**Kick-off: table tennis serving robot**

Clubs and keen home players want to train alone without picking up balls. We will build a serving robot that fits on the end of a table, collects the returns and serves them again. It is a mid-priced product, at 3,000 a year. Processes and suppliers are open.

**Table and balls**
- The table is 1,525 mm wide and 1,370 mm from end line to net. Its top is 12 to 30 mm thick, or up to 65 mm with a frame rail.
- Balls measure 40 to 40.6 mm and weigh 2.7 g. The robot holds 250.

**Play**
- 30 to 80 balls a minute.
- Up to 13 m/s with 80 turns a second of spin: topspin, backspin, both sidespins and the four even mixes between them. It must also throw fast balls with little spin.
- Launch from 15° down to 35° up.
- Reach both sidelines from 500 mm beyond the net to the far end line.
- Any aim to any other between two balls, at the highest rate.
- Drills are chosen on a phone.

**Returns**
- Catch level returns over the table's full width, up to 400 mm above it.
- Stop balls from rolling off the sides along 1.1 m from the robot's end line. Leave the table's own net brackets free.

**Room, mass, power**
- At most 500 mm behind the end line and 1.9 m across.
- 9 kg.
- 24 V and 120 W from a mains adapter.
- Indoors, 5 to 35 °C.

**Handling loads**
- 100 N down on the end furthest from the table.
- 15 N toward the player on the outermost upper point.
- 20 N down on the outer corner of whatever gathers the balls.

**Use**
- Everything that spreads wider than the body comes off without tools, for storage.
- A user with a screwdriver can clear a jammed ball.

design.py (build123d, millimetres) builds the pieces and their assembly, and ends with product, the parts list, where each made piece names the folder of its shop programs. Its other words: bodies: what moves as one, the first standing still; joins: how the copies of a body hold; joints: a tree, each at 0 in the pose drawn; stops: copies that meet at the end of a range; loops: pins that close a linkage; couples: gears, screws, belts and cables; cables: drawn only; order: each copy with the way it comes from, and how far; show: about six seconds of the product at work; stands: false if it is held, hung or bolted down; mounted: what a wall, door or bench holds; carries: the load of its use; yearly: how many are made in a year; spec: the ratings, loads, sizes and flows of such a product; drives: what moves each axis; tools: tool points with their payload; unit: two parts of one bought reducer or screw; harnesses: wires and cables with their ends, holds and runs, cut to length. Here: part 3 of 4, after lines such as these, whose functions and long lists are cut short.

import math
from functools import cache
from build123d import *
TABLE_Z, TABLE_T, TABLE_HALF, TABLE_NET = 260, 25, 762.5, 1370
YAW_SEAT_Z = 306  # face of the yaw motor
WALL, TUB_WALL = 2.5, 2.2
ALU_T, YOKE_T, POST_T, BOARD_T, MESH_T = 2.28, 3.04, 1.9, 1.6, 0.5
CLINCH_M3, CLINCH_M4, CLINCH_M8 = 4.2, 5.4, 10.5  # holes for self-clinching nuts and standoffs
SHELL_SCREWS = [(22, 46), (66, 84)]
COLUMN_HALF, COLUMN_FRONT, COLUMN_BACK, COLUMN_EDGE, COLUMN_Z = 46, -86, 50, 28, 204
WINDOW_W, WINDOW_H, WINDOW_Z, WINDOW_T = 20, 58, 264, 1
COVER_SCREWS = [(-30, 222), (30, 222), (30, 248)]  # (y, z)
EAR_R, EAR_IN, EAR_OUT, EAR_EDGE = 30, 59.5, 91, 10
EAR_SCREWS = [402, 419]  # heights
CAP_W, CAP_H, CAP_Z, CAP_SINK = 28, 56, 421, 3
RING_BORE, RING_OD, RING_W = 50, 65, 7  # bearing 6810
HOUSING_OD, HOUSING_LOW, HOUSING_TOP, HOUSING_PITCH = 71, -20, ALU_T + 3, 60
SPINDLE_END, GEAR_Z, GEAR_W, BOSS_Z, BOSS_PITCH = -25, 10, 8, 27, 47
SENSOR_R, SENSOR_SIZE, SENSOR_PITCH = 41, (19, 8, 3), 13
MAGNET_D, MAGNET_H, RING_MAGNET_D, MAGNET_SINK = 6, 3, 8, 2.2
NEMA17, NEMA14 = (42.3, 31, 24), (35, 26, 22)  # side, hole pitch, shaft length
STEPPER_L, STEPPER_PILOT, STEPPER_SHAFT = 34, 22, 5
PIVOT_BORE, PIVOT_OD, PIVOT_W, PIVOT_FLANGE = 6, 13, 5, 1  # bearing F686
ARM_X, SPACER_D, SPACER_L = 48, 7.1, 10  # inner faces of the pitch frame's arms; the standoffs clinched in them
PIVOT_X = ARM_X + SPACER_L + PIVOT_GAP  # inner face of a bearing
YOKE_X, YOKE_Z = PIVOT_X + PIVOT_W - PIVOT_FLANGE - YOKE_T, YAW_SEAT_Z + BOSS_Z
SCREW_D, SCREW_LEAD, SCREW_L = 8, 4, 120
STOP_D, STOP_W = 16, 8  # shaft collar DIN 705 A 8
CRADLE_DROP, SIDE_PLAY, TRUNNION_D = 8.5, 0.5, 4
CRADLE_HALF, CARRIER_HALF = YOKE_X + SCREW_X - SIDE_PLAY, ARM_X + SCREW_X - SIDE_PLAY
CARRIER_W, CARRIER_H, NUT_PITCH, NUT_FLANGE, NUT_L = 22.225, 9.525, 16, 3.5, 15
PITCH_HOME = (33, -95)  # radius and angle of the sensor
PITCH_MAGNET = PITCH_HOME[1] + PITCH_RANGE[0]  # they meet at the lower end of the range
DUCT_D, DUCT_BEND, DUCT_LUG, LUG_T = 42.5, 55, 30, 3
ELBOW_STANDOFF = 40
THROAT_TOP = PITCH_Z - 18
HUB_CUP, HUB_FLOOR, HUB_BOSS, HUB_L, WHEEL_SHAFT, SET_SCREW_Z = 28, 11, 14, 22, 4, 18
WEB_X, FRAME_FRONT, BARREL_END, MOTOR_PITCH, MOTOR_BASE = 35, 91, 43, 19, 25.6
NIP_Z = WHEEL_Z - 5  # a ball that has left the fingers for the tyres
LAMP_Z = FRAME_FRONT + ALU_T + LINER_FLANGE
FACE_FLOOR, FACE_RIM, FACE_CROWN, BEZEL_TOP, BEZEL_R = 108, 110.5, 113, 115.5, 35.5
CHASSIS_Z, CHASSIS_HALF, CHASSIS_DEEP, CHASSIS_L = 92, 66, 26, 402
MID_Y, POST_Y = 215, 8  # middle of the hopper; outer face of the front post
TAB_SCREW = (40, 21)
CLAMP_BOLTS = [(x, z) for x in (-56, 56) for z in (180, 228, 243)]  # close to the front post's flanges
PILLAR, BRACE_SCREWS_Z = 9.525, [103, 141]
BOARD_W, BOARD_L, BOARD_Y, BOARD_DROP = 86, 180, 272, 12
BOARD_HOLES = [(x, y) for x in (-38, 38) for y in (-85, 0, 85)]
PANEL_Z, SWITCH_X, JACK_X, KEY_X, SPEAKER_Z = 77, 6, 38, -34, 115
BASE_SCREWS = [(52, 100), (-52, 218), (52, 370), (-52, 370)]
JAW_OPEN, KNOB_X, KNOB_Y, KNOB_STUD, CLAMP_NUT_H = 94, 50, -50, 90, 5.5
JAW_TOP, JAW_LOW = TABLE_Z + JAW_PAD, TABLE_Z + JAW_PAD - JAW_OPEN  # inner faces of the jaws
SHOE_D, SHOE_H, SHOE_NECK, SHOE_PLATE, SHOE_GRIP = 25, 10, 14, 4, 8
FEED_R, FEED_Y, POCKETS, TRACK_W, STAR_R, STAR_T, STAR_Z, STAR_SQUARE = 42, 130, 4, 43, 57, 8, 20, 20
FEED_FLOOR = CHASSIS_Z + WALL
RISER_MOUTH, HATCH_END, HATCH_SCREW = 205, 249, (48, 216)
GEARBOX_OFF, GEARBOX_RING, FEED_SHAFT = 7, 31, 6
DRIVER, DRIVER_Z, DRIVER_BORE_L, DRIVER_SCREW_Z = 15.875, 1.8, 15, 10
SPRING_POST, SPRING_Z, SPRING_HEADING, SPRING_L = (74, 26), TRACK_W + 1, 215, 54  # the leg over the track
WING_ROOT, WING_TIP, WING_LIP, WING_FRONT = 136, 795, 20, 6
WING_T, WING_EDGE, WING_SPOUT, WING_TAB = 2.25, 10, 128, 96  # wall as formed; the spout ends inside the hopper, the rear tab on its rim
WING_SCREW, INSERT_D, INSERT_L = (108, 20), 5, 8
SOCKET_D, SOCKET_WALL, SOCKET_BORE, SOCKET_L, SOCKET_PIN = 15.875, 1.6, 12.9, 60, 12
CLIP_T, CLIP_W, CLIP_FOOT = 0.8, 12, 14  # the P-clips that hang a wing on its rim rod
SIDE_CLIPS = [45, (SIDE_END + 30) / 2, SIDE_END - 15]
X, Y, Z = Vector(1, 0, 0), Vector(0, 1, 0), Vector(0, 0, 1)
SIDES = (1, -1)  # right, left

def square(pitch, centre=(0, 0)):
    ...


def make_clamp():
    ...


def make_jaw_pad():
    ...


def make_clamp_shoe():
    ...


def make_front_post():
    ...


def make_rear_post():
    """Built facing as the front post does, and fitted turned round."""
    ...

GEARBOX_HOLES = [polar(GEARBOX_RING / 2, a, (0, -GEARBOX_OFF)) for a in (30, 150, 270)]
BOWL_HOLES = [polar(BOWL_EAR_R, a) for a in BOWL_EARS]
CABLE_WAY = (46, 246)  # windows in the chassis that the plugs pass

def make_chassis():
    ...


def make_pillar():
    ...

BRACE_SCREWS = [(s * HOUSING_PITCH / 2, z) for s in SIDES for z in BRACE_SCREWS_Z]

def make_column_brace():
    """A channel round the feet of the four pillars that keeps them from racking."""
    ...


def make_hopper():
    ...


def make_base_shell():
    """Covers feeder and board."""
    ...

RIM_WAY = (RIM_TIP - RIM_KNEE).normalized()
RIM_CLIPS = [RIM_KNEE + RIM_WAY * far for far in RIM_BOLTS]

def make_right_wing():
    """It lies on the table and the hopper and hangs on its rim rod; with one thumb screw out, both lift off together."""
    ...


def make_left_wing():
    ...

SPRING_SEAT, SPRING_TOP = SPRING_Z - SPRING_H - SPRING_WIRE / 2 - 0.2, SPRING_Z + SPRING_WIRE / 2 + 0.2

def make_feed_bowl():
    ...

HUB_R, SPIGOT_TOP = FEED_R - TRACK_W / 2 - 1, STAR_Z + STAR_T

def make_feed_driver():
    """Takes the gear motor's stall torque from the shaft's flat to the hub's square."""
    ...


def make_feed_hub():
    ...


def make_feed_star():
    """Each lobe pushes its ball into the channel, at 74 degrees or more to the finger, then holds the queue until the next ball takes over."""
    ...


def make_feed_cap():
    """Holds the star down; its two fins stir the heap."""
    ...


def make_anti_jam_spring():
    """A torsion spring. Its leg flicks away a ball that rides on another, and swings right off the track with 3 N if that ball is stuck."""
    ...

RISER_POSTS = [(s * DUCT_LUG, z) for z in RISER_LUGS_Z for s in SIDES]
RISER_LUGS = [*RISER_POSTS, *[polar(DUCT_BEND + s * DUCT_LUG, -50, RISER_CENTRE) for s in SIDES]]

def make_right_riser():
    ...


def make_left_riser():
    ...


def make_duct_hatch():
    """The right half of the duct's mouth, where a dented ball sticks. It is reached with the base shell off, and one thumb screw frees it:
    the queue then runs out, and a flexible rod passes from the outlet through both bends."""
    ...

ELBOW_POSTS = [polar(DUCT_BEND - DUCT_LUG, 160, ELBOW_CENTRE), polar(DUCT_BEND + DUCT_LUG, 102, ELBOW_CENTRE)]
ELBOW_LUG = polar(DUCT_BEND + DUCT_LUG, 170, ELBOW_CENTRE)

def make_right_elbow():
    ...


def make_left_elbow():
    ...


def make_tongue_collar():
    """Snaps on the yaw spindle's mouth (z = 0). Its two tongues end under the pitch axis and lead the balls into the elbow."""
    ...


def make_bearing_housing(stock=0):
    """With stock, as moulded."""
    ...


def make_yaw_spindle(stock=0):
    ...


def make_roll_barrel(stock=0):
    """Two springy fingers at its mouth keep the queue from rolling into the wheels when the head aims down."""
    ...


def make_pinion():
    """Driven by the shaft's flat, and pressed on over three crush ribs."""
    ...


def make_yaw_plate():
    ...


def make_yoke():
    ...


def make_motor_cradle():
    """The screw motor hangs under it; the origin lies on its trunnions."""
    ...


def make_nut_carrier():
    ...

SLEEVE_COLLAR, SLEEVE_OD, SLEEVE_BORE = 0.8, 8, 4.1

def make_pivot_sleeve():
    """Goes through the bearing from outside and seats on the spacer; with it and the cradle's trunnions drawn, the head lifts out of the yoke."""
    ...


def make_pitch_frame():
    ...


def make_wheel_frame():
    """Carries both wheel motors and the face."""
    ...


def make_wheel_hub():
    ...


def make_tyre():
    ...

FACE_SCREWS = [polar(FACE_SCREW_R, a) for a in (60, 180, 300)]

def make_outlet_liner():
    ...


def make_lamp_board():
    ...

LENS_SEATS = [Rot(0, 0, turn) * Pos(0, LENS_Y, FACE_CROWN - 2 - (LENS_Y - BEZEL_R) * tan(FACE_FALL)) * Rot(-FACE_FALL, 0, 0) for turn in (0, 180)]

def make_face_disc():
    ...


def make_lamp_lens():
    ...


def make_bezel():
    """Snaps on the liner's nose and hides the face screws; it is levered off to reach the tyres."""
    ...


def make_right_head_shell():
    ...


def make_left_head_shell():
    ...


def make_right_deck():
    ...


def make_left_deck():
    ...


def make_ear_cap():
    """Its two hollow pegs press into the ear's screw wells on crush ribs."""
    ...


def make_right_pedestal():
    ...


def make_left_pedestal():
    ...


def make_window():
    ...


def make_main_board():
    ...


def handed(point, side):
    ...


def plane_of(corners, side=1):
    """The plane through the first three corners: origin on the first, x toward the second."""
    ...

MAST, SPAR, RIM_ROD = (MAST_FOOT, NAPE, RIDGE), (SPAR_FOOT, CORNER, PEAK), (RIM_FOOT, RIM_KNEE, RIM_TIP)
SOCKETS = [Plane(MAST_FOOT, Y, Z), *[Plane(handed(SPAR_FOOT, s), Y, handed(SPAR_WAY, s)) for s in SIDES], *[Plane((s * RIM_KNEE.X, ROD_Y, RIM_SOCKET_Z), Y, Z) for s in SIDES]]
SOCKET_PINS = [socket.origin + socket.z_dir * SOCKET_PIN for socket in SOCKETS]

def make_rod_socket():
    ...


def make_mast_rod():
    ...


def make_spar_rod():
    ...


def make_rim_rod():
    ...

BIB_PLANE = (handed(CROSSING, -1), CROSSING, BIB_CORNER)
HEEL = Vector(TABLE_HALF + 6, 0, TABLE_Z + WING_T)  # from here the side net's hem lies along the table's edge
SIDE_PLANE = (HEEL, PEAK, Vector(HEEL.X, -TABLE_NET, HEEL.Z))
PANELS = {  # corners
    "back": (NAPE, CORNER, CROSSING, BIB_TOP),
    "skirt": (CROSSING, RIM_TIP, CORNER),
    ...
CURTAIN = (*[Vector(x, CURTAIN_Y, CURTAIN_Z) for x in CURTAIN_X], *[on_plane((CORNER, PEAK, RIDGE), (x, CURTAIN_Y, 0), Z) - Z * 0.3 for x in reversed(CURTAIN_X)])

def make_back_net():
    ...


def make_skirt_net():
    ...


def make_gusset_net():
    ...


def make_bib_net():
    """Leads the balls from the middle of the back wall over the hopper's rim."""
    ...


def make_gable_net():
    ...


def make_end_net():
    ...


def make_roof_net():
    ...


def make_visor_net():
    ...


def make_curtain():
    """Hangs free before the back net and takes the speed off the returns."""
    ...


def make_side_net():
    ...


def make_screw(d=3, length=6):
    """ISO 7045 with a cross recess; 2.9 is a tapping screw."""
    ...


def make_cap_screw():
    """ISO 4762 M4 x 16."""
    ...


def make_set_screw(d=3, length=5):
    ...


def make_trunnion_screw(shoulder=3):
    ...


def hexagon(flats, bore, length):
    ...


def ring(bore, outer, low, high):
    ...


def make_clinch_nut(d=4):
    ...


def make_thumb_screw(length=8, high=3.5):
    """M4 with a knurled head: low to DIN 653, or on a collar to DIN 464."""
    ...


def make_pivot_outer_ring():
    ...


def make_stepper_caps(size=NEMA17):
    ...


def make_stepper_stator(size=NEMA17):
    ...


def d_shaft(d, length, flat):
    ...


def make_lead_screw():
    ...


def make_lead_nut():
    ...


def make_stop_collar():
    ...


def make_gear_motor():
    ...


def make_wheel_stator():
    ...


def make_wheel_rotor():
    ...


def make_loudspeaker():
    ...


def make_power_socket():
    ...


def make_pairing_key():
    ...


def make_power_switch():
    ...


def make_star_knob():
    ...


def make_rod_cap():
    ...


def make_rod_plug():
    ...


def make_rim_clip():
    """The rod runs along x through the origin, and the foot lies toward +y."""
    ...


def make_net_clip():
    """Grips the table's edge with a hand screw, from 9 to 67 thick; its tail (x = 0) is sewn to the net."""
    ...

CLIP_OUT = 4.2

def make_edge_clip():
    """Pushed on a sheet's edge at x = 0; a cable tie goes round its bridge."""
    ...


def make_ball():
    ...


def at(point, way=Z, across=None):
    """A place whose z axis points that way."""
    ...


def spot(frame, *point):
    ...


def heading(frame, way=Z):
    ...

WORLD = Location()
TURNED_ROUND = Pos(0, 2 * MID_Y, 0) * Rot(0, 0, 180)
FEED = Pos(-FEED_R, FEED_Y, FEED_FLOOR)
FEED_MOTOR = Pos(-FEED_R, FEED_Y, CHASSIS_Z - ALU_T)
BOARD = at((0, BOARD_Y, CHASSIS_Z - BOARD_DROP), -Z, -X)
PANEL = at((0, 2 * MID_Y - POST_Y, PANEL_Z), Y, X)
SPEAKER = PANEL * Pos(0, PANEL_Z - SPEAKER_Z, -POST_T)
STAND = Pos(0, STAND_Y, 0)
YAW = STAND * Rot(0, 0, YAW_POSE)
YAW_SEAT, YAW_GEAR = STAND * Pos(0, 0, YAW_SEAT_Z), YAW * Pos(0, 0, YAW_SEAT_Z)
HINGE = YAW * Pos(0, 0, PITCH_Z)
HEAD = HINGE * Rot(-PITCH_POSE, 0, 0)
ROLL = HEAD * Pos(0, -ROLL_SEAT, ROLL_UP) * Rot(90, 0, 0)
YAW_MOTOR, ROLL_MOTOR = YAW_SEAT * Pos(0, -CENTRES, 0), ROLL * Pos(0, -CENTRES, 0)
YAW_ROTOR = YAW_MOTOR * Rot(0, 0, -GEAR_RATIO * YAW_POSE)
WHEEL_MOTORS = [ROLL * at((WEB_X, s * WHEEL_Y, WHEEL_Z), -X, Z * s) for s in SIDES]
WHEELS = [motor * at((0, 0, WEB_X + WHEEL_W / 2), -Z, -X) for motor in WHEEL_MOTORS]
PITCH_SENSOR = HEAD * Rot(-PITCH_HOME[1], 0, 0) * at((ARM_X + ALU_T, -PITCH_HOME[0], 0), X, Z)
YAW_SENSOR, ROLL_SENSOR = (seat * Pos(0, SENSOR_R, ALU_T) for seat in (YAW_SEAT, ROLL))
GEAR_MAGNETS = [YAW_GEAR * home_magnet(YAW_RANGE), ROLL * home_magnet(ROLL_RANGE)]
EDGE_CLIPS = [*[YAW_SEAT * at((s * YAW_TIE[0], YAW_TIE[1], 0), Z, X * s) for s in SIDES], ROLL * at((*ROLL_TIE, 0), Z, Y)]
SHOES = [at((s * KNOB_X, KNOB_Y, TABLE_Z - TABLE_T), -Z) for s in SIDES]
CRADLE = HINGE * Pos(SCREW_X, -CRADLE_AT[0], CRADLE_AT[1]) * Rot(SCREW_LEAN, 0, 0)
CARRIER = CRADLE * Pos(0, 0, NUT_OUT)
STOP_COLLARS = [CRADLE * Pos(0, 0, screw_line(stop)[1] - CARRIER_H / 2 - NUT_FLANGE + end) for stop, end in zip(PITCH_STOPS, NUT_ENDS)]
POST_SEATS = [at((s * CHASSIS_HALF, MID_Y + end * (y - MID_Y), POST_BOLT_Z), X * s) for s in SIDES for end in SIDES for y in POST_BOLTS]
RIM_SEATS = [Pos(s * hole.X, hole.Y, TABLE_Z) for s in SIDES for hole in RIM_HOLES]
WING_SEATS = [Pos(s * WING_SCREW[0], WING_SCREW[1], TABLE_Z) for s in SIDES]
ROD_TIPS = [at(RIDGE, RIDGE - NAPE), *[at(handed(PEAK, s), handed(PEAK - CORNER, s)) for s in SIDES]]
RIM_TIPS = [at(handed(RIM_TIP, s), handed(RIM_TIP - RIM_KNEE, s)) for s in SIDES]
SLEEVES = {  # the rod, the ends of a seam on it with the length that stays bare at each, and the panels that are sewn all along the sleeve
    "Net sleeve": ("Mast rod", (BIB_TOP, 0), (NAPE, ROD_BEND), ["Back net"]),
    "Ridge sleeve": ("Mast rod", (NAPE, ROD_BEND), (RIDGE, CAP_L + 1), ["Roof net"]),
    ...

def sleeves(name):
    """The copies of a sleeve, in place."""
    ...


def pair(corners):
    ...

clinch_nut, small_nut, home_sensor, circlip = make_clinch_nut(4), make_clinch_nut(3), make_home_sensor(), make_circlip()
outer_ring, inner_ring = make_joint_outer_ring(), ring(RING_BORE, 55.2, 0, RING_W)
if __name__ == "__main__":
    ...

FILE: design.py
    housing, pinion, wheel_hub, tyre = make_bearing_housing(), make_pinion(), make_wheel_hub(), make_tyre()
    seats, sensor_screws = (HOUSING_LOW, HOUSING_TOP - RING_W), [Pos(s * SENSOR_PITCH / 2, 0, SENSOR_SIZE[2]) for s in SIDES]
    assembly = Compound(children=[
        WORLD * make_chassis(),  # Chassis-1
        *[seat * at((0, 0, -ALU_T), -Z) * clinch_nut for seat in POST_SEATS],  # Chassis nut
        *[FEED_MOTOR * at((x, y, 0), -Z) * small_nut for x, y in BOWL_HOLES],  # Bowl nut
        *[Pos(x, y, CHASSIS_Z) * small_nut for x, y in BASE_SCREWS],  # Base nut
        at((*HATCH_SCREW, CHASSIS_Z - ALU_T), -Z) * clinch_nut,  # Hatch nut-1
        *[end * at((s * TAB_SCREW[0], TAB_SCREW[1], TABLE_Z - TUB_WALL - POST_T), -Z) * clinch_nut for end in (WORLD, TURNED_ROUND) for s in SIDES],  # Hopper nut
        *[at(pin - Y * (SOCKET_D / 2 + POST_T), -Y) * clinch_nut for pin in SOCKET_PINS],  # Socket nut
        WORLD * make_front_post(),  # Front post-1
        TURNED_ROUND * make_rear_post(),  # Rear post-1
        *[seat * Pos(0, 0, POST_T) * make_screw(4, 8) for seat in POST_SEATS],  # Post screw
        WORLD * make_clamp(),  # Clamp-1
        *[Pos(s * KNOB_X, KNOB_Y, JAW_LOW) * make_clinch_nut(8) for s in SIDES],  # Clamp nut
        *[at((x, POST_Y + POST_T, z), Y) * ring(5.3, 10, 0, 1) for x, z in CLAMP_BOLTS],  # Clamp washer
        *[at((x, POST_Y + POST_T + 1, z), Y) * make_screw(5, 10) for x, z in CLAMP_BOLTS],  # Clamp screw
        Pos(0, 0, TABLE_Z) * make_jaw_pad(),  # Jaw pad-1
        *[shoe * make_clamp_shoe() for shoe in SHOES],  # Clamp shoe
        *[shoe * Pos(0, 0, KNOB_STUD + SHOE_H - SHOE_GRIP) * make_star_knob() for shoe in SHOES],  # Star knob
        *[STAND * Pos(x, y, CHASSIS_Z) * make_pillar() for x, y in square(HOUSING_PITCH)],  # Pillar
        *[STAND * at((x, y, CHASSIS_Z - ALU_T), -Z) * make_screw(4, 10) for x, y in square(HOUSING_PITCH)],  # Pillar screw
        STAND * make_column_brace(),  # Column brace-1
        *[STAND * at((s * ((HOUSING_PITCH + PILLAR) / 2 + ALU_T), y, z), X * s) * make_screw(3, 8) for s in SIDES for y, z in BRACE_SCREWS],  # Brace screw
        FEED_MOTOR * make_gear_motor(),  # Feed motor-1
        FEED_MOTOR * d_shaft(FEED_SHAFT, 21, 12),  # Feed shaft-1
        *[FEED_MOTOR * Pos(x, y, ALU_T) * make_screw(3, 5) for x, y in GEARBOX_HOLES],  # Feed motor screw
        FEED * make_feed_bowl(),  # Feed bowl-1
        *[FEED * Pos(x, y, 0) * make_screw(3, 6) for x, y in BOWL_HOLES],  # Bowl screw
        FEED * make_feed_driver(),  # Feed driver-1
        FEED * at((0, FEED_SHAFT / 2 + 5.5, DRIVER_SCREW_Z), Y) * make_set_screw(4, 6),  # Feed set screw-1
        FEED * make_feed_hub(),  # Feed hub-1
        FEED * Pos(0, 0, STAR_Z) * make_feed_star(),  # Feed star-1
        FEED * Pos(0, 0, SPIGOT_TOP) * make_feed_cap(),  # Feed cap-1
        FEED * Pos(0, 0, SPIGOT_TOP + 3) * make_screw(4, 12),  # Feed cap screw-1
        FEED * Pos(*SPRING_POST, SPRING_Z) * Rot(0, 0, SPRING_HEADING + 90) * make_anti_jam_spring(),  # Anti-jam spring-1
        FEED * Pos(*SPRING_POST, SPRING_TOP) * ring(3.7, 11, 0, 0.8),  # Coil washer-1
        FEED * Pos(*SPRING_POST, SPRING_TOP + 0.8) * make_screw(2.9, 9.5),  # Spring screw-1
        STAND * make_right_riser(),  # Right riser-1
        STAND * make_left_riser(),  # Left riser-1
        *[STAND * at((-LUG_T, y, z), -X) * make_screw(2.9, 9.5) for y, z in RISER_LUGS],  # Riser screw
        *[STAND * at(((HOUSING_PITCH + PILLAR) / 2, y, z), X) * make_screw(2.9, 19) for y, z in RISER_POSTS],  # Riser mounting screw
        STAND * make_duct_hatch(),  # Duct hatch-1
        Pos(*HATCH_SCREW, FEED_FLOOR) * make_thumb_screw(),  # Hatch screw-1
        *[Pos(x, BOARD_Y + y, CHASSIS_Z) * Rot(180, 0, 0) * ring(3, CLINCH_M3, 0, BOARD_DROP) for x, y in BOARD_HOLES],  # Board standoff
        BOARD * make_main_board(),  # Main board-1
        *[BOARD * Pos(x, y, BOARD_T) * make_screw(3, 6) for x, y in BOARD_HOLES],  # Board screw
        PANEL * Pos(SWITCH_X, 0, 0) * make_power_switch(),  # Power switch-1
        PANEL * Pos(JACK_X, 0, 0) * make_power_socket(),  # Power socket-1
        PANEL * Pos(KEY_X, 0, 0) * make_pairing_key(),  # Pairing key-1
        *[PANEL * Pos(x, 0, -POST_T - 3) * hexagon(14, 12, 3) for x in (JACK_X, KEY_X)],  # Panel nut
        SPEAKER * make_loudspeaker(),  # Loudspeaker-1
        WORLD * make_hopper(),  # Hopper-1
        *[seat * ring(4, INSERT_D, -INSERT_L, 0) for seat in WING_SEATS],  # Wing insert
        *[end * Pos(s * TAB_SCREW[0], TAB_SCREW[1], TABLE_Z) * make_screw(4, 6) for end in (WORLD, TURNED_ROUND) for s in SIDES],  # Hopper screw
        WORLD * make_base_shell(),  # Base shell-1
        *[at((x, y, CHASSIS_Z - ALU_T - 2), -Z) * make_screw(3, 6) for x, y in BASE_SCREWS],  # Base screw
        YAW_SEAT * make_yaw_plate(),  # Yaw plate-1
        *[seat * housing for seat in (YAW_SEAT, ROLL)],  # Bearing housing
        *[YAW_SEAT * Pos(x, y, HOUSING_TOP) * make_cap_screw() for x, y in square(HOUSING_PITCH)],  # Yaw housing screw
        *[seat * Pos(0, 0, z) * outer_ring for seat in (YAW_SEAT, ROLL) for z in seats],  # Joint bearing outer ring
        *[seat * Pos(0, 0, z) * inner_ring for seat in (YAW_SEAT, ROLL) for z in seats],  # Joint bearing inner ring
        *[gear * Pos(0, 0, HOUSING_LOW) * circlip for gear in (YAW_GEAR, ROLL)],  # Circlip
        YAW_MOTOR * make_stepper_caps(NEMA17),  # Yaw motor-1
        YAW_MOTOR * make_stepper_stator(NEMA17),  # Yaw stator-1
        YAW_ROTOR * d_shaft(STEPPER_SHAFT, NEMA17[2], 14),  # Yaw motor shaft-1
        *[YAW_MOTOR * Pos(x, y, ALU_T) * make_screw(3, 6) for x, y in square(NEMA17[1])],  # Yaw motor screw
        *[rotor * Pos(0, 0, GEAR_Z) * pinion for rotor in (YAW_ROTOR, ROLL_MOTOR)],  # Pinion
        *[seat * home_sensor for seat in (YAW_SENSOR, PITCH_SENSOR, ROLL_SENSOR)],  # Home sensor
        *[seat * hole * make_screw(2, 6) for seat in (YAW_SENSOR, PITCH_SENSOR, ROLL_SENSOR) for hole in sensor_screws],  # Sensor screw
        HINGE * Rot(-PITCH_MAGNET, 0, 0) * at((YOKE_X + MAGNET_H - 0.5, -PITCH_HOME[0], 0), -X) * ring(0, MAGNET_D, 0, MAGNET_H),  # Pitch magnet-1
        *[home * ring(3, RING_MAGNET_D, 0, MAGNET_H) for home in GEAR_MAGNETS],  # Gear magnet
        *[home * Rot(180, 0, 0) * make_screw(2.9, 9.5) for home in GEAR_MAGNETS],  # Magnet screw
        *[place * make_edge_clip() for place in EDGE_CLIPS],  # Edge clip
        YAW_GEAR * make_yaw_spindle(),  # Yaw spindle-1
        YAW * make_yoke(),  # Yoke-1
        *[YAW_GEAR * Pos(x, y, BOSS_Z + YOKE_T) * make_screw(2.9, 13) for x, y in square(BOSS_PITCH)],  # Yoke screw
        YAW * Pos(0, 0, THROAT_TOP) * make_tongue_collar(),  # Tongue collar-1
        STAND * make_right_pedestal(),  # Right pedestal-1
        STAND * make_left_pedestal(),  # Left pedestal-1
        *[STAND * at((s * ((HOUSING_PITCH + PILLAR) / 2 + 2), y, z), X * s) * make_screw(3, 8) for s in SIDES for y, z in COVER_SCREWS],  # Pedestal screw
        STAND * at((0, COLUMN_FRONT + WALL + 0.3, WINDOW_Z), Y, X) * make_window(),  # Window-1
        YAW * make_right_deck(),  # Right deck-1
        YAW * make_left_deck(),  # Left deck-1
        *[YAW * at((s * (YOKE_X + YOKE_T + 2), 0, z), X * s) * make_screw(3, 5) for s in SIDES for z in EAR_SCREWS],  # Deck screw
        *[YAW * at((s * (EAR_OUT - CAP_SINK), 0, CAP_Z), X * s, Z) * make_ear_cap() for s in SIDES],  # Ear cap
        CRADLE * make_motor_cradle(),  # Motor cradle-1
        CRADLE * Pos(0, 0, -CRADLE_DROP) * make_stepper_caps(NEMA17),  # Pitch motor-1
        CRADLE * Pos(0, 0, -CRADLE_DROP) * make_stepper_stator(NEMA17),  # Pitch stator-1
        CRADLE * Pos(0, 0, -CRADLE_DROP) * make_lead_screw(),  # Lead screw-1
        *[place * make_stop_collar() for place in STOP_COLLARS],  # Stop collar
        *[place * at((0, STOP_D / 2, 0), Y) * make_set_screw(4, 4) for place in STOP_COLLARS],  # Collar set screw
        *[CRADLE * Pos(x, y, YOKE_T - CRADLE_DROP) * make_screw(3, 6) for x, y in square(NEMA17[1])],  # Pitch motor screw
        *[CRADLE * at((s * CRADLE_HALF, 0, 0), X * s) * make_trunnion_screw(4) for s in SIDES],  # Cradle trunnion
        CARRIER * make_nut_carrier(),  # Nut carrier-1
        CARRIER * Pos(0, 0, -CARRIER_H / 2) * make_lead_nut(),  # Lead nut-1
        *[CARRIER * at((0, s * NUT_PITCH / 2, -CARRIER_H / 2 - NUT_FLANGE), -Z) * make_screw(3, 10) for s in SIDES],  # Lead nut screw
        *[CARRIER * at((s * CARRIER_HALF, 0, 0), X * s) * make_trunnion_screw(3) for s in SIDES],  # Carrier trunnion
        HEAD * make_pitch_frame(),  # Pitch frame-1
        *[HEAD * at((s * ARM_X, -u, w), -X * s) * small_nut for s in SIDES for u, w in SHELL_SCREWS],  # Shell nut
        *[HEAD * at((s * ARM_X, 0, 0), X * s) * ring(4, SPACER_D, 0, SPACER_L) for s in SIDES],  # Pivot spacer
        *[HEAD * at((s * (PIVOT_X + PIVOT_W + SLEEVE_COLLAR), 0, 0), -X * s) * make_pivot_sleeve() for s in SIDES],  # Pivot sleeve
        *[HINGE * at((s * PIVOT_X, 0, 0), X * s) * make_pivot_outer_ring() for s in SIDES],  # Pivot bearing outer ring
        *[HEAD * at((s * PIVOT_X, 0, 0), X * s) * ring(PIVOT_BORE, 8.2, 0, PIVOT_W) for s in SIDES],  # Pivot bearing inner ring
        *[HEAD * at((s * (PIVOT_X + PIVOT_W + SLEEVE_COLLAR), 0, 0), X * s) * make_screw(4, 16) for s in SIDES],  # Pivot screw
        HEAD * make_right_elbow(),  # Right elbow-1
        HEAD * make_left_elbow(),  # Left elbow-1
        HEAD * at((-LUG_T, -ELBOW_LUG[0], ELBOW_LUG[1]), -X) * make_screw(2.9, 9.5),  # Elbow screw-1
        *[HEAD * at((ARM_X, -u, w), -X) * hexagon(5.5, 3, ELBOW_STANDOFF) for u, w in ELBOW_POSTS],  # Elbow standoff
        *[HEAD * at((-LUG_T, -u, w), -X) * make_screw(3, 16) for u, w in ELBOW_POSTS],  # Elbow bolt
        *[HEAD * at((ARM_X + ALU_T, -u, w), X) * make_screw(3, 8) for u, w in ELBOW_POSTS],  # Standoff screw
        *[ROLL * at((x, y, 0), -Z) * clinch_nut for x, y in square(HOUSING_PITCH)],  # Roll housing nut
        *[ROLL * Pos(x, y, HOUSING_TOP) * make_screw(4, 8) for x, y in square(HOUSING_PITCH)],  # Roll housing screw
        ROLL_MOTOR * make_stepper_caps(NEMA14),  # Roll motor-1
        ROLL_MOTOR * make_stepper_stator(NEMA14),  # Roll stator-1
        ROLL_MOTOR * d_shaft(STEPPER_SHAFT, NEMA14[2], 12),  # Roll motor shaft-1
        *[ROLL_MOTOR * Pos(x, y, ALU_T) * make_screw(3, 6) for x, y in square(NEMA14[1])],  # Roll motor screw
        ROLL * make_roll_barrel(),  # Roll barrel-1
        ROLL * make_wheel_frame(),  # Wheel frame-1
        *[ROLL * at((x, y, FRAME_FRONT), -Z) * small_nut for x, y in FACE_SCREWS],  # Face nut
        *[ROLL * Pos(x, y, BOSS_Z + ALU_T) * make_screw(2.9, 13) for x, y in square(BOSS_PITCH)],  # Wheel frame screw
        *[motor * make_wheel_stator() for motor in WHEEL_MOTORS],  # Wheel stator
        *[motor * make_wheel_rotor() for motor in WHEEL_MOTORS],  # Wheel rotor
        *[motor * at((s * MOTOR_PITCH / 2, 0, -ALU_T), -Z) * make_screw(3, 6) for motor in WHEEL_MOTORS for s in SIDES],  # Wheel motor screw
        *[wheel * wheel_hub for wheel in WHEELS],  # Wheel hub
        *[wheel * tyre for wheel in WHEELS],  # Tyre
        *[wheel * at((0, WHEEL_SHAFT / 2 + 4.5, SET_SCREW_Z), Y) * make_set_screw() for wheel in WHEELS],  # Set screw
        ROLL * make_outlet_liner(),  # Outlet liner-1
        ROLL * Pos(0, 0, LAMP_Z) * make_lamp_board(),  # Lamp board-1
        ROLL * make_face_disc(),  # Face disc-1
        *[ROLL * seat * make_lamp_lens() for seat in LENS_SEATS],  # Lamp lens
        *[ROLL * Pos(x, y, FACE_FLOOR) * make_screw(3, 20) for x, y in FACE_SCREWS],  # Face screw
        ROLL * make_bezel(),  # Bezel-1
        HEAD * make_right_head_shell(),  # Right head shell-1
        HEAD * make_left_head_shell(),  # Left head shell-1
        *[HEAD * at((s * (ARM_X + ALU_T + 2), -u, w), X * s) * make_screw(3, 6) for s in SIDES for u, w in SHELL_SCREWS],  # Head screw
        WORLD * make_right_wing(),  # Right wing-1
        WORLD * make_left_wing(),  # Left wing-1
        *[seat * Pos(0, 0, WING_T) * make_thumb_screw() for seat in WING_SEATS],  # Wing screw
        *[Location(socket) * make_rod_socket() for socket in SOCKETS],  # Rod socket
        *[at(pin + Y * SOCKET_D / 2, Y) * make_thumb_screw(20, 9.5) for pin in SOCKET_PINS[:3]],  # Rod screw
        *[at(pin + Y * SOCKET_D / 2, Y) * make_screw(4, 20) for pin in SOCKET_PINS[3:]],  # Socket screw
        Location(plane_of(MAST)) * make_mast_rod(),  # Mast rod-1
        *[place * make_spar_rod() for place in pair(SPAR)],  # Spar rod
        *[place * make_rim_rod() for place in pair(RIM_ROD)],  # Rim rod
        *[at(handed(clip, s), Z, handed(RIM_WAY, s) * s) * make_rim_clip() for s in SIDES for clip in RIM_CLIPS],  # Rim clip
        *[seat * Pos(0, 0, WING_T + 2 * CLIP_T) * make_screw(4, 10) for seat in RIM_SEATS],  # Rim screw
        *[seat * Pos(0, 0, -0.8) * ring(4.3, 9, 0, 0.8) for seat in RIM_SEATS],  # Rim washer
        *[seat * at((0, 0, -0.8), -Z) * hexagon(7, 4, 3.2) for seat in RIM_SEATS],  # Rim nut
        *[tip * make_rod_cap() for tip in ROD_TIPS],  # Rod cap
        *[tip * make_rod_plug() for tip in RIM_TIPS],  # Rod plug
        *sleeves("Net sleeve"),  # Net sleeve
        *sleeves("Ridge sleeve"),  # Ridge sleeve
        *sleeves("Spar sleeve"),  # Spar sleeve
        *sleeves("Peak sleeve"),  # Peak sleeve
        *sleeves("Rim sleeve"),  # Rim sleeve
        *[place * make_back_net() for place in pair(PANELS["back"])],  # Back net
        *[place * make_skirt_net() for place in pair(PANELS["skirt"])],  # Skirt net
        *[place * make_gusset_net() for place in pair(PANELS["gusset"])],  # Gusset net
        Location(plane_of(BIB_PLANE)) * make_bib_net(),  # Bib net-1
        *[place * make_end_net() for place in pair(PANELS["end"])],  # End net
        *[place * make_gable_net() for place in pair(PANELS["gable"])],  # Gable net
        *[place * make_roof_net() for place in pair(PANELS["roof"])],  # Roof net
        *[place * make_visor_net() for place in pair(PANELS["visor"])],  # Visor net
        *[place * make_curtain() for place in pair(CURTAIN)],  # Curtain
        *[place * make_side_net() for place in pair(SIDE_PLANE)],  # Side net
        *[at((s * (HEEL.X - MESH_T / 2), -ahead, TABLE_Z), Z, -X * s) * make_net_clip() for s in SIDES for ahead in SIDE_CLIPS],  # Net clip
        ROLL * Pos(0, 0, NIP_Z) * make_ball(),  # Ball-1
    ])


# ---------------------------------------------------------------- the product's lists


def copies(name, *numbers):
    """copies("Pin", 3) are Pin-1 to Pin-3; copies("Pin", 3, 4) are Pin-3 to Pin-4."""
    first, last = (1, *numbers)[-2:]
    return [f"{name}-{n}" for n in range(first, last + 1)]


def made(material, finish, *names, **more):
    return {name: {"folder": name.lower().replace(" ", "_").replace("-", "_"), "material": material, "finish": finish, **more} for name in names}

def bought(what, *names, **more):
    return {name: {"bought": what, **more} for name in names}


def thread(d, pitch, start, end, male=False):
    return {"male": male, "d": d, "pitch": pitch, "from": list(start), "to": list(end)}


def motor_threads(places, depth):
    return [thread(3, 0.5, (x, y, 0), (x, y, depth)) for x, y in places]


def put(names, way=None, travel=30, frame=WORLD, **more):
    step = {"put": [names] if isinstance(names, str) else names, **more}
    return step if way is None else {**step, "from": heading(frame, way), "travel": travel}


def put_sides(name, each, frame=WORLD, travel=30, inward=False):
    """The right side's copies from the right, then the left side's from the left."""
    return [put(copies(name, k * each + 1, (k + 1) * each), X * (-s if inward else s), travel, frame) for k, s in enumerate(SIDES)]


def group(name, *steps):
    return {"group": name, "steps": list(steps)}


def hinge(name, on, moves, frame, way=Z, **more):
    return {"name": name, "type": "hinge", "on": on, "moves": moves, "at": spot(frame, 0, 0, 0), "axis": heading(frame, way), **more}


def bearing(n):
    return [f"Joint bearing outer ring-{n}", f"Joint bearing inner ring-{n}"]


def sleeved(rod_copy):
    name, n = rod_copy.split("-")
    steps = [put(f"{sleeve}-{n}", along=rod_copy) for sleeve, row in SLEEVES.items() if row[0] == name]
    return steps + [put(clip, handed(RIM_WAY, SIDES[int(n) - 1]), WING_TIP) for clip in copies("Rim clip", 2 * int(n) - 1, 2 * int(n)) if name == "Rim rod"]


WHITE, MESH = "#f2f3f1 plastic", "#8d938d translucent fabric"
YAW_STEPPER = "hybrid stepper motor NEMA 17, 34 long, 1 A, 0.26 N m, D shaft 5"
ROLL_STEPPER = "hybrid stepper motor NEMA 14, 34 long, 0.8 A, 0.18 N m, D shaft 5"
SCREW_STEPPER = "hybrid stepper motor NEMA 17, 34 long, 1.3 A, 2.5 mH, 0.22 N m, with lead screw Tr8 x 4 x 120 and flanged nut"
GEAR_MOTOR = "gear motor 37 mm, 24 V, 35 rpm, 0.7 N m, with capped encoder"
OUTRUNNER = "brushless outrunner motor 2208, 12 poles, 450 KV, 24 V 40 W, D shaft 4"
JOINT_BEARING = "thin section bearing 6810-ZZ, 50 x 65 x 7, shielded"
PIVOT_BEARING = "flanged ball bearing F686-ZZ, 6 x 13 x 5"
RODS = ["Mast rod-1", *copies("Spar rod", 2), *copies("Rim rod", 2)]
SEAMS = [("Back net", "Roof net"), ("Roof net", "Visor net"), ("Visor net", "Curtain"), ("Skirt net", "Gusset net"), ("Skirt net", "End net"), ("End net", "Gable net"), ("Gable net", "Side net")]

PIECES = {
    **made("aluminium 6061-T6", "white paint", "Clamp"),
    **made("structural steel S355", "white paint", "Front post", "Rear post"),
    **made("mild steel S235", "white paint", "Rod socket"),
    **made("steel DC01", "zinc steel", "Motor cradle"),
    **made("structural steel S355", "black paint", "Mast rod", "Spar rod", "Rim rod"),
    **made("aluminium 5052-H32", "aluminium", "Chassis", "Column brace", "Yaw plate", "Yoke", "Pitch frame", "Wheel frame"),
    **made("aluminium 6061-T6", "aluminium", "Pillar", "Feed driver", "Nut carrier", "Wheel hub", "Clamp shoe"),
    **made("stainless steel 303", "stainless steel", "Pivot sleeve"),
    **made("stainless spring steel 301", "stainless steel", "Anti-jam spring", flexible=True),
    **made("ABS", WHITE, "Hopper", "Base shell", "Right wing", "Left wing", "Feed bowl", "Feed cap", "Bezel"),
    **made("ABS", WHITE, "Right pedestal", "Left pedestal", "Right deck", "Left deck", "Right head shell", "Left head shell"),
    **made("ABS", "#d4d5da plastic", "Ear cap"),
    **made("acetal (POM)", "black plastic", "Right riser", "Left riser", "Duct hatch", "Right elbow", "Left elbow", "Yaw spindle", "Roll barrel", "Outlet liner"),
    **made("PBT-GF30", "dark grey plastic", "Bearing housing"),  # it takes up no water, so the seats keep their size
    **made("PA6", "#e6e0cc plastic", "Pinion", "Feed hub"),
    **made("PP", "#dfe3e0 plastic", "Tongue collar"),
    **made("PC", "#66788a plastic", "Face disc"),
    **made("PC", "#2450a8 translucent plastic", "Lamp lens"),
    **made("PC", "#3c4648 plastic", "Window"),
    **made("silicone", "#2b2b2b rubber", "Tyre"),  # 45 Shore A, cured on the knurled and primed rim; the pair grips a ball with 15 to 20 N
    **made("rubber NR", "grey rubber", "Feed star"),
    **made("rubber EPDM", "white rubber", "Jaw pad"),
    **made("fabric", MESH, "Back net", "Skirt net", "Gusset net", "Bib net", "End net", "Gable net", "Roof net", "Visor net"),
    **made("fabric", "#aab2ae fabric", "Side net"),
    **made("FR4", "green plastic", "Main board", "Lamp board"),
    **bought(YAW_STEPPER, "Yaw motor", material="die-cast aluminium", finish="aluminium", grams=53.2, threads=motor_threads(square(NEMA17[1]), -4.5)),
    **bought(YAW_STEPPER, "Yaw stator", material="laminated steel", finish="black paint", grams=162.6),
    **bought(YAW_STEPPER, "Yaw motor shaft", material="stainless steel 303", finish="ground steel", grams=4.1),
    **bought(ROLL_STEPPER, "Roll motor", material="die-cast aluminium", finish="aluminium", grams=32.2, threads=motor_threads(square(NEMA14[1]), -4.5)),
    **bought(ROLL_STEPPER, "Roll stator", material="laminated steel", finish="black paint", grams=134),
    **bought(ROLL_STEPPER, "Roll motor shaft", material="stainless steel 303", finish="ground steel", grams=3.8),
    **bought(SCREW_STEPPER, "Pitch motor", material="die-cast aluminium", finish="aluminium", grams=54, threads=motor_threads(square(NEMA17[1]), -4.5)),
    **bought(SCREW_STEPPER, "Pitch stator", material="laminated steel", finish="black paint", grams=160),
    **bought(SCREW_STEPPER, "Lead screw", material="stainless steel 304", finish="rolled steel", grams=41, threads=[thread(SCREW_D, 2, (0, 0, 3), (0, 0, SCREW_L), True)]),
    **bought(SCREW_STEPPER, "Lead nut", material="brass", finish="brass", grams=14, threads=[thread(SCREW_D, 2, (0, 0, -NUT_FLANGE), (0, 0, NUT_L - NUT_FLANGE))]),
    **bought(GEAR_MOTOR, "Feed motor", material="steel", finish="zinc steel", grams=175, threads=motor_threads(GEARBOX_HOLES, -3)),
    **bought(GEAR_MOTOR, "Feed shaft", material="steel", finish="steel", grams=7),
    **bought(OUTRUNNER, "Wheel stator", material="aluminium and copper", finish="copper", grams=22, threads=motor_threads([(s * MOTOR_PITCH / 2, 0) for s in SIDES], 4.5)),
    **bought(OUTRUNNER, "Wheel rotor", material="aluminium and steel", finish="grey anodised", grams=18),
    **bought(JOINT_BEARING, "Joint bearing outer ring", material="bearing steel", finish="ground steel", grams=31),
    **bought(JOINT_BEARING, "Joint bearing inner ring", material="bearing steel", finish="ground steel", grams=21),
    **bought(PIVOT_BEARING, "Pivot bearing outer ring", material="bearing steel", finish="ground steel", grams=2),
    **bought(PIVOT_BEARING, "Pivot bearing inner ring", material="bearing steel", finish="ground steel", grams=1),
    **bought("shaft circlip DIN 471 50 x 2, groove 47 x 2.15", "Circlip", material="spring steel", finish="blackened spring steel", grams=9.8, flexible=True),
    **bought("shoulder screw 4 x 3, M3 x 4", "Carrier trunnion", material="alloy steel 12.9", finish="blackened steel", grams=1.2, threads=[thread(3, 0.5, (0, 0, 0), (0, 0, -4), True)]),
    **bought("shoulder screw 4 x 4, M3 x 4", "Cradle trunnion", material="alloy steel 12.9", finish="blackened steel", grams=1.3, threads=[thread(3, 0.5, (0, 0, 0), (0, 0, -4), True)]),
    **bought("shaft collar DIN 705 A 8, 16 x 8, tapped M4", "Stop collar", material="steel", finish="blackened steel", grams=9, threads=[thread(4, 0.7, (0, STOP_D / 2, 0), (0, SCREW_D / 2, 0))]),
    **bought("self-clinching nut M8, for a hole of 10.5", "Clamp nut", material="hardened steel", finish="zinc steel", grams=3.8, threads=[thread(8, 1.25, (0, 0, -0.9), (0, 0, CLAMP_NUT_H))]),
    **bought("brass hexagon spacer 5.5 x 40, tapped M3 at both ends", "Elbow standoff", material="brass", finish="brass", grams=8.2, threads=[thread(3, 0.5, (0, 0, z), (0, 0, abs(z - 8))) for z in (0, ELBOW_STANDOFF)]),
    **bought("Hall sensor, flange case 19 x 8 x 3, 3 to 24 V, three leads", "Home sensor", material="PBT", finish="black plastic", grams=1),
    **bought("flat loudspeaker, 40 across, 8 ohm 1 W", "Loudspeaker", material="zinc steel", finish="zinc steel", grams=11),
    **bought("DC inlet socket for a 5.5 x 2.5 barrel plug, M12 bush, 24 V 5 A", "Power socket", material="PA6, glass-filled", finish="black plastic", grams=2.6, threads=[thread(12, 1, (0, 0, -14), (0, 0, 0), True)]),
    **bought("panel push button M12, momentary, 24 V 2 A", "Pairing key", material="stainless steel", finish="stainless steel", grams=7, threads=[thread(12, 1, (0, 0, -14), (0, 0, 0), True)]),
    **bought("thin nut M12 x 1, 14 across flats", "Panel nut", material="brass", finish="nickel", grams=1.5, threads=[thread(12, 1, (0, 0, 0), (0, 0, 3))]),
    **bought("star knob 40, M8x90 stud, DIN 6336", "Star knob", material="zinc steel, PA6 grip", finish="black plastic", grams=54, threads=[thread(8, 1.25, (0, 0, 0), (0, 0, -KNOB_STUD), True)]),
    **bought("vinyl end cap for 12.7 tube", "Rod cap", material="TPE", finish="black rubber", grams=2),
    **bought("end plug for 12.7 x 0.7 tube", "Rod plug", material="PP", finish="black plastic", grams=1),
    **bought("elastic tubular webbing for 12.7 tube, cut from the roll", "Net sleeve", "Ridge sleeve", "Peak sleeve", material="fabric", finish="black fabric", grams=5),
    **bought("elastic tubular webbing for 12.7 tube, cut long from the roll", "Spar sleeve", "Rim sleeve", material="fabric", finish="black fabric", grams=8),
    **bought("knotless polyester sports netting, mesh 28, hot cut to size with a bound edge", "Curtain", material="fabric", finish="#5f615c fabric", grams=25),
    **bought("P-clip 14, steel band 12 x 0.8, M4", "Rim clip", material="zinc steel", finish="zinc steel", grams=6),
    **bought("knurled thumb screw M4 x 8, low, head 16 x 3.5", "Wing screw", "Hatch screw", material="stainless steel 303", finish="stainless steel", grams=6, threads=[thread(4, 0.7, (0, 0, 0), (0, 0, -8), True)]),
    **bought("knurled thumb screw M4 x 20, with collar, head 16 x 9.5", "Rod screw", material="stainless steel 303", finish="stainless steel", grams=9.3, threads=[thread(4, 0.7, (0, 0, 0), (0, 0, -20), True)]),
    **bought("nylon screw clip for table edges 9 to 67, 16 wide, with sewing holes and M6 nylon hand screw", "Net clip", material="PA6", finish="grey plastic", grams=10),
    **bought("edge clip with cable tie mount, for sheet 1 to 3", "Edge clip", material="PA6", finish="black plastic", grams=0.6),
    **bought("neodymium magnet, 8 across, bore 3, 3 thick", "Gear magnet", material="NdFeB", finish="nickel", grams=1),
    **bought("large washer ISO7093 M3.5, 11 x 0.8", "Coil washer", material="zinc steel", finish="zinc steel", grams=0.5),
    **bought("table tennis ball 40+", "Ball", material="ABS", finish="white plastic", grams=2.7, prop=True),
    **bought("SWITCH rocker", "Power switch"),
    **bought("MAGNET 6x3", "Pitch magnet"),
    **bought("CLINCH M4", "Chassis nut", "Hatch nut", "Hopper nut", "Socket nut", "Roll housing nut"),
    **bought("CLINCH M3", "Bowl nut", "Base nut", "Shell nut", "Face nut"),
    **bought("STANDOFF M3x12", "Board standoff"),
    **bought("STANDOFF M4x10", "Pivot spacer"),
    **bought("ISO4032 M4", "Rim nut"),
    **bought("INSERT M4x8", "Wing insert"),
    **bought("ISO7089 M4", "Rim washer"),
    **bought("ISO7089 M5", "Clamp washer"),
    # Medium thread locker goes on the screws of motors, wheels, feed driver, pivots, trunnions, stop collars, nut carrier and rim clips.
    **bought("ISO4026 M3x5", "Set screw"),
    **bought("ISO4026 M4x4", "Collar set screw"),
    **bought("ISO4026 M4x6", "Feed set screw"),
    **bought("ISO4762 M4x16", "Yaw housing screw"),
    **bought("ISO7045 M2x6", "Sensor screw"),
    **bought("ISO7045 M3x5", "Deck screw", "Feed motor screw"),
    **bought("ISO7045 M3x6", "Bowl screw", "Head screw", "Board screw", "Base screw", "Yaw motor screw", "Pitch motor screw", "Roll motor screw", "Wheel motor screw"),
    **bought("ISO7045 M3x8", "Pedestal screw", "Brace screw", "Standoff screw"),
    **bought("ISO7045 M3x10", "Lead nut screw"),
    **bought("ISO7045 M3x16", "Elbow bolt"),
    **bought("ISO7045 M3x20", "Face screw"),
    **bought("ISO7045 M4x6", "Hopper screw"),
    **bought("ISO7045 M4x8", "Post screw", "Roll housing screw"),
    **bought("ISO7045 M4x10", "Pillar screw", "Rim screw"),
    **bought("ISO7045 M4x12", "Feed cap screw"),
    **bought("ISO7045 M4x16", "Pivot screw"),
    **bought("ISO7045 M4x20", "Socket screw"),
    **bought("ISO7045 M5x10", "Clamp screw"),
    **bought("TAPPING 2.9x9.5", "Spring screw", "Magnet screw", "Riser screw", "Elbow screw"),
    **bought("TAPPING 2.9x13", "Yoke screw", "Wheel frame screw"),
    **bought("TAPPING 2.9x19", "Riser mounting screw"),
}

BODIES = {
    "base": ["Chassis-1"],
    "feed wheel": ["Feed shaft-1", "Feed driver-1", "Feed set screw-1", "Feed hub-1", "Feed star-1", "Feed cap-1", "Feed cap screw-1"],
    "yaw pinion": ["Yaw motor shaft-1", "Pinion-1"],
    "yoke": ["Yaw spindle-1", "Yoke-1", "Tongue collar-1", "Circlip-1", "Right deck-1", "Left deck-1", *copies("Joint bearing inner ring", 2), "Pitch magnet-1", "Gear magnet-1", "Magnet screw-1",
             *copies("Yoke screw", 4), *copies("Deck screw", 4), *copies("Ear cap", 2), *copies("Pivot bearing outer ring", 2)],
    "cradle": ["Motor cradle-1", "Pitch motor-1", "Pitch stator-1", *copies("Pitch motor screw", 4), *copies("Cradle trunnion", 2)],
    "lead screw": ["Lead screw-1", *copies("Stop collar", 2), *copies("Collar set screw", 2)],
    "nut": ["Nut carrier-1", "Lead nut-1", *copies("Lead nut screw", 2), *copies("Carrier trunnion", 2)],
    "head": ["Pitch frame-1", "Right head shell-1", "Left head shell-1", "Right elbow-1", "Left elbow-1", "Elbow screw-1", "Bearing housing-2", "Roll motor-1", "Roll stator-1", "Edge clip-3",
             *[c for name in ("Pivot spacer", "Pivot sleeve", "Pivot bearing inner ring", "Pivot screw", "Elbow standoff", "Elbow bolt", "Standoff screw") for c in copies(name, 2)],
             *[c for name in ("Roll housing nut", "Roll housing screw", "Roll motor screw", "Shell nut", "Head screw") for c in copies(name, 4)],
             *copies("Joint bearing outer ring", 3, 4), *copies("Home sensor", 2, 3), *copies("Sensor screw", 3, 6)],
    "ball": ["Ball-1"],
    "roll pinion": ["Roll motor shaft-1", "Pinion-2"],
    "thrower": ["Roll barrel-1", "Wheel frame-1", "Circlip-2", "Gear magnet-2", "Magnet screw-2", "Outlet liner-1", "Lamp board-1", "Face disc-1", "Bezel-1", *copies("Joint bearing inner ring", 3, 4),
                *copies("Wheel frame screw", 4), *copies("Wheel stator", 2), *copies("Wheel motor screw", 4), *copies("Lamp lens", 2), *copies("Face nut", 3), *copies("Face screw", 3)],
    **{name: [f"{piece}-{n}" for piece in ("Wheel rotor", "Wheel hub", "Tyre", "Set screw")] for n, name in enumerate(("upper wheel", "lower wheel"), 1)},
    **{name: [f"Star knob-{n}", f"Clamp shoe-{n}"] for n, name in enumerate(("right knob", "left knob"), 1)},
}

JOINS = [
    *[[c, "Chassis-1", "press"] for c in copies("Chassis nut", 8) + copies("Bowl nut", 3) + copies("Base nut", 4) + copies("Hatch nut", 1) + copies("Board standoff", 6)],
    *[[c, "Pitch frame-1", "press"] for c in copies("Pivot spacer", 2) + copies("Shell nut", 4) + copies("Roll housing nut", 4)],
    *[[c, "Wheel frame-1", "press"] for c in copies("Face nut", 3)],
    *[[c, "Front post-1", "press"] for c in copies("Hopper nut", 2)],
    *[[c, "Rear post-1", "press"] for c in copies("Hopper nut", 3, 4) + copies("Socket nut", 5)],
    *[[c, "Clamp-1", "press"] for c in copies("Clamp nut", 2)],
    *[[c, "Rear post-1", "weld"] for c in copies("Rod socket", 5)],
    *[[f"Joint bearing outer ring-{n}", f"Bearing housing-{(n + 1) // 2}", "press"] for n in range(1, 5)],
    *[[f"Joint bearing inner ring-{n}", "Yaw spindle-1" if n < 3 else "Roll barrel-1", "press"] for n in range(1, 5)],
    *[[f"Pivot bearing outer ring-{n}", "Yoke-1", "press"] for n in (1, 2)],
    *[[f"Tyre-{n}", f"Wheel hub-{n}", "overmould"] for n in (1, 2)],
    *[[f"Lamp lens-{n}", "Face disc-1", "glue"] for n in (1, 2)],
    *[[f"Clamp shoe-{n}", f"Star knob-{n}", "glue"] for n in (1, 2)],
    ["Jaw pad-1", "Clamp-1", "glue"], ["Loudspeaker-1", "Rear post-1", "glue"], ["Power switch-1", "Rear post-1", "snap"], ["Window-1", "Right pedestal-1", "glue"],
    ["Pinion-1", "Yaw motor shaft-1", "press"], ["Pinion-2", "Roll motor shaft-1", "press"], ["Pitch magnet-1", "Yoke-1", "glue"],
    ["Circlip-1", "Yaw spindle-1", "snap"], ["Circlip-2", "Roll barrel-1", "snap"], ["Tongue collar-1", "Yaw spindle-1", "snap"],
    ["Edge clip-1", "Yaw plate-1", "clamp"], ["Edge clip-2", "Yaw plate-1", "clamp"], ["Edge clip-3", "Pitch frame-1", "clamp"],
    ["Bezel-1", "Outlet liner-1", "snap"], ["Ear cap-1", "Right deck-1", "press"], ["Ear cap-2", "Left deck-1", "press"],
    *[[f"Rod cap-{n}", rod_copy, "press"] for n, rod_copy in enumerate(RODS[:3], 1)], *[[f"Rod plug-{n}", f"Rim rod-{n}", "press"] for n in (1, 2)],
    *[[c, "Hopper-1", "press"] for c in copies("Wing insert", 2)],
    *[[f"Rim clip-{n}", f"Rim sleeve-{(n + 1) // 2}", "clamp"] for n in range(1, 5)],
    *[[f"{sleeve}-{1 if on == 'Mast rod' else n}", f"{net}-{n}", "sew"] for sleeve, (on, _, _, nets) in SLEEVES.items() for net in nets for n in (1, 2)],
    *[["Bib net-1", f"{net}-{n}", "sew"] for net in ("Back net", "Gusset net") for n in (1, 2)],
    *[[f"{one}-{n}", f"{other}-{n}", "sew"] for one, other in SEAMS for n in (1, 2)],
    *[[f"Net clip-{n}", f"Side net-{(n + 2) // 3}", "sew"] for n in range(1, 7)],
]

ORDER = [
    put("Chassis-1"),
    *put_sides("Chassis nut", 4, travel=10, inward=True),
    put([*copies("Bowl nut", 3), "Hatch nut-1"], -Z), put(copies("Base nut", 4), Z), put(copies("Board standoff", 6), Z),
    put(["Feed motor-1", "Feed shaft-1"], -Z, 60), put(copies("Feed motor screw", 3), Z), put("Feed driver-1", Z), put("Feed set screw-1", Y),
    put(copies("Pillar", 4), Z), put(copies("Pillar screw", 4), -Z),
    group("yaw housing", put("Bearing housing-1"), put(bearing(1), -Z), put(bearing(2), Z)),
    group("yaw plate", put("Yaw plate-1"), put(["Yaw motor-1", "Yaw stator-1", "Yaw motor shaft-1"], -Z), put(copies("Yaw motor screw", 4), Z), put("Pinion-1", Z),
          put("Home sensor-1", Z), put(copies("Sensor screw", 2), Z), *put_sides("Edge clip", 1)),
    put("@yaw plate", Z, 60), put("@yaw housing", Z, 60), put(copies("Yaw housing screw", 4), Z),
    group("yaw spindle", put("Yaw spindle-1"), put("Gear magnet-1", -Z), put("Magnet screw-1", -Z)),
    put("@yaw spindle", Z, 60), put("Circlip-1", path=[[0, 0, -12], [0, 90, 0]]),
    group("riser", put("Right riser-1"), put("Left riser-1", -X), put(copies("Riser screw", 6), -X)),
    put("@riser", Y, 220), put(copies("Riser mounting screw", 4), X), put("Column brace-1", Y, 90), *put_sides("Brace screw", 4),
    put("Feed bowl-1", Z, 80), put(copies("Bowl screw", 3), Z, 60),
    put("Feed hub-1", Z, 60), put("Feed star-1", Z, 60), put("Feed cap-1", Z, 60), put("Feed cap screw-1", Z, 50), put("Anti-jam spring-1", Z), put("Coil washer-1", Z), put("Spring screw-1", Z),
    group("front post", put("Clamp-1"), put(copies("Clamp nut", 2), path=[[0, 0, 12], [0, -50, 0]]), put("Jaw pad-1", -Y, 80), put(copies("Star knob", 2), -Z, KNOB_STUD), put(copies("Clamp shoe", 2), path=[[0, 0, 12], [0, -50, 0]]),
          group("front channel", put("Front post-1"), put(copies("Hopper nut", 2), -Z, 10)), put("@front channel", Y), put(copies("Clamp washer", 6), Y), put(copies("Clamp screw", 6), Y)),
    group("rear post", put("Rear post-1"), put(copies("Hopper nut", 3, 4), -Z, 10), put(copies("Socket nut", 5), -Y, 10),
          put(copies("Rod socket", 5), Y), put("Loudspeaker-1", -Y), put(["Power switch-1", "Power socket-1", "Pairing key-1"], Y), put(copies("Panel nut", 2), -Y)),
    put("@front post", -Y, 100), put("@rear post", Y, 100), *put_sides("Post screw", 4),
    put("Main board-1", -Z, 40), put(copies("Board screw", 6), -Z),
    group("hopper", put("Hopper-1"), put(copies("Wing insert", 2), Z)), put("@hopper", Z, 300), put(copies("Hopper screw", 4), Z),
    group("yoke", put("Yoke-1"), put("Pitch magnet-1", X, 10, YAW),
          *[put([f"Pivot bearing outer ring-{n}", f"Pivot bearing inner ring-{n}"], X * s, frame=YAW) for n, s in enumerate(SIDES, 1)]),
    put("@yoke", Z, 100), put(copies("Yoke screw", 4), Z, 140), put("Tongue collar-1", Z, 60),
    group("roll housing", put("Bearing housing-2"), put(bearing(3), -Z, frame=ROLL), put(bearing(4), Z, frame=ROLL)),
    group("roll barrel", put("Roll barrel-1"), put("Gear magnet-2", -Z, frame=ROLL), put("Magnet screw-2", -Z, frame=ROLL)),
    *[group(f"wheel {n}", put(f"Wheel hub-{n}"), put(f"Tyre-{n}", -X, frame=ROLL)) for n in (1, 2)],
    group("wheel frame", put("Wheel frame-1"), put(copies("Face nut", 3), -Z, 10, ROLL), *[put([f"Wheel stator-{n}", f"Wheel rotor-{n}"], -X, 80, ROLL) for n in (1, 2)], put(copies("Wheel motor screw", 4), X, frame=ROLL),
          *[put(f"@wheel {n}", -X, 60, ROLL) for n in (1, 2)], put("Set screw-1", Y, frame=ROLL), put("Set screw-2", -Y, frame=ROLL)),
    group("face", put("Face disc-1"), put(copies("Lamp lens", 2), -Z, frame=ROLL)),
    group("screw motor", put(["Pitch motor-1", "Pitch stator-1", "Lead screw-1"]), put("Motor cradle-1", Z, 130, CRADLE), put(copies("Pitch motor screw", 4), Z, frame=CRADLE),
          put("Stop collar-1", Z, 100, CRADLE), put("Lead nut-1", Z, 70, CRADLE), put("Nut carrier-1", Z, 70, CRADLE), put(copies("Lead nut screw", 2), -Z, 15, CRADLE),
          put("Stop collar-2", Z, frame=CRADLE), put(copies("Collar set screw", 2), Y, frame=CRADLE)),
    group("head", put("Pitch frame-1"), *put_sides("Pivot spacer", 1, HEAD, 15, inward=True), *put_sides("Shell nut", 2, HEAD, 10, inward=True), put(copies("Roll housing nut", 4), -Z, 10, ROLL),
          put("@screw motor", -Z, 70, CRADLE), *put_sides("Carrier trunnion", 1, HEAD, 10),
          put(["Roll motor-1", "Roll stator-1", "Roll motor shaft-1"], -Z, 130, ROLL), put(copies("Roll motor screw", 4), Z, frame=ROLL), put("Pinion-2", Z, frame=ROLL),
          put("Home sensor-2", X, frame=HEAD), put(copies("Sensor screw", 3, 4), X, frame=HEAD), put("Home sensor-3", Z, frame=ROLL), put(copies("Sensor screw", 5, 6), Z, frame=ROLL),
          put("Edge clip-3", Y, frame=ROLL), put("@roll housing", Z, 50, ROLL), put(copies("Roll housing screw", 4), Z, frame=ROLL), put("@roll barrel", Z, 60, ROLL), put("Circlip-2", -Z, 100, ROLL),
          put("@wheel frame", Z, frame=ROLL), put(copies("Wheel frame screw", 4), Z, 90, ROLL),
          put("Outlet liner-1", Z, frame=ROLL), put("Lamp board-1", Z, frame=ROLL), put("@face", Z, frame=ROLL), put(copies("Face screw", 3), Z, frame=ROLL), put("Bezel-1", Z, frame=ROLL),
          group("elbow", put("Right elbow-1"), put("Left elbow-1", -X, frame=HEAD), put("Elbow screw-1", -X, frame=HEAD), put(copies("Elbow bolt", 2), -X, frame=HEAD), put(copies("Elbow standoff", 2), X, frame=HEAD)),
          put("@elbow", -Z, 100, ROLL), put(copies("Standoff screw", 2), X, frame=HEAD),
          put("Right head shell-1", X, 100, HEAD), put("Left head shell-1", -X, 100, HEAD), *put_sides("Head screw", 2, HEAD)),
    put("@head", Z, 160), *put_sides("Pivot sleeve", 1, HEAD), *put_sides("Pivot screw", 1, HEAD),
    *put_sides("Cradle trunnion", 1, HEAD, 12),
    group("right pedestal", put("Right pedestal-1"), put("Window-1", Y, 20)),
    put("@right pedestal", path=[[60, 0, 0], [0, 0, 10]]), put("Left pedestal-1", path=[[-60, 0, 0], [0, 0, 10]]), *put_sides("Pedestal screw", 3),
    put("Right deck-1", X, 110, YAW), put("Left deck-1", -X, 110, YAW), *put_sides("Deck screw", 2, YAW, 40), *put_sides("Ear cap", 1, YAW),
    put("Duct hatch-1", X, 70), put("Hatch screw-1", path=[[0, 0, 15], [50, 0, 0]]), put("Base shell-1", -Z, 220), put(copies("Base screw", 4), -Z, 110),
    # Five thumb screws and the six net clips free wings, rods and net, which then stow flat, apart from the robot
    put(["Right wing-1", "Left wing-1"], Z, 70), put(copies("Wing screw", 2), Z), put(copies("Socket screw", 2), Y),
    *[group(rod_copy, put(rod_copy), *sleeved(rod_copy)) for rod_copy in RODS],
    *[put(f"@{rod_copy}", socket.z_dir, 70) for rod_copy, socket in zip(RODS[::-1], SOCKETS[::-1])],
    put(copies("Rod screw", 3), Y), put(copies("Rim screw", 4), Z), put(copies("Rim washer", 4), -Z), put(copies("Rim nut", 4), -Z),
    *[put(f"Rod cap-{n}", Z, frame=tip) for n, tip in enumerate(ROD_TIPS, 1)], *[put(f"Rod plug-{n}", Z, frame=tip) for n, tip in enumerate(RIM_TIPS, 1)],
    *[put(f"{name}-{n}", handed(way, s), 40) for name, way in (("Curtain", -Y), ("Gusset net", Z), ("Skirt net", -Y), ("Back net", Y), ("End net", X), ("Gable net", X), ("Roof net", Z), ("Visor net", Z), ("Side net", X)) for n, s in enumerate(SIDES, 1)],
    put("Bib net-1", Z - Y, 40), *put_sides("Net clip", 3, inward=True),
    put("Ball-1", Z, 100, ROLL),
]

COILS = ("A1", "A2", "B1", "B2")
SOCKET_NETS = {  # the main board's sockets, from J1 on
    "power": ("VH", ["VIN", "GND"]),
    "feed": ("PH", ["FEED_1", "GND", "FEED_A", "FEED_B", "+3V3", "FEED_2"]),
    "yaw": ("XH", [f"YAW_{coil}" for coil in COILS]),
    "yaw home": ("PH", ["+3V3", "GND", "YAW_HOME"]),
    "pitch": ("PH", [f"PITCH_{coil}" for coil in COILS]),
    "lamp": ("PH", ["LAMP_24V", "GND", "LAMP", "BEAM"]),
    "head home": ("PH", ["+3V3", "GND", "PITCH_HOME", "+3V3", "GND", "ROLL_HOME"]),
    "roll": ("XH", [f"ROLL_{coil}" for coil in COILS]),
    "wheels": ("XH", [f"{wheel}_{phase}" for wheel in ("UPPER", "LOWER") for phase in "UVW"]),
    "key": ("PH", ["KEY", "GND"]),
    "speaker": ("XH", ["SPEAKER_1", "SPEAKER_2"]),
}
COLOURS = ("red", "black", "yellow", "blue", "green", "white")


def socket(name, **more):
    return {"board": "Main board-1", "ref": f"J{list(SOCKET_NETS).index(name) + 1}", "keyed": "colour of the housing", **more}


def lead(copy, frame, point, out, by="lead", **more):
    return {"on": copy, "by": by, "at": spot(frame, *point), "out": heading(frame, out), **more}


def tie(copy, frame, point, along=Z, **more):
    return {"tie": copy, "at": spot(frame, *point), "along": heading(frame, along), **more}


def wires(name, unit, size, amps, first=1, count=6):
    """From a socket of the main board, pin by pin, to a unit."""
    nets = SOCKET_NETS[name][1][first - 1:first - 1 + count]
    return [[net, f"{name}.{first + k}", f"{unit}.{k + 1}", f"{size} {COLOURS[k]} silicone", amps] for k, net in enumerate(nets)]


def way_up(n, pillar, r, waist=YAW_SEAT_Z - 60):
    """Holds of a bundle of radius r from under the chassis up a pillar, on the right (1) or left (2)."""
    side = SIDES[n - 1]
    x, y = side * HOUSING_PITCH / 2, -(HOUSING_PITCH + PILLAR) / 2 - r
    return {"fan": {"at": [side * (CABLE_WAY[0] + 5), CABLE_WAY[1], CHASSIS_Z - 22], "along": [0, 0, 1]},
            "foot": tie(pillar, STAND, (x, y, CHASSIS_Z + 62)), "waist": tie(pillar, STAND, (x, y, waist))}


def clip_tie(n, r, **more):
    return tie(f"Edge clip-{n}", EDGE_CLIPS[n - 1], (CLIP_OUT + r, 0, ALU_T / 2), **more)
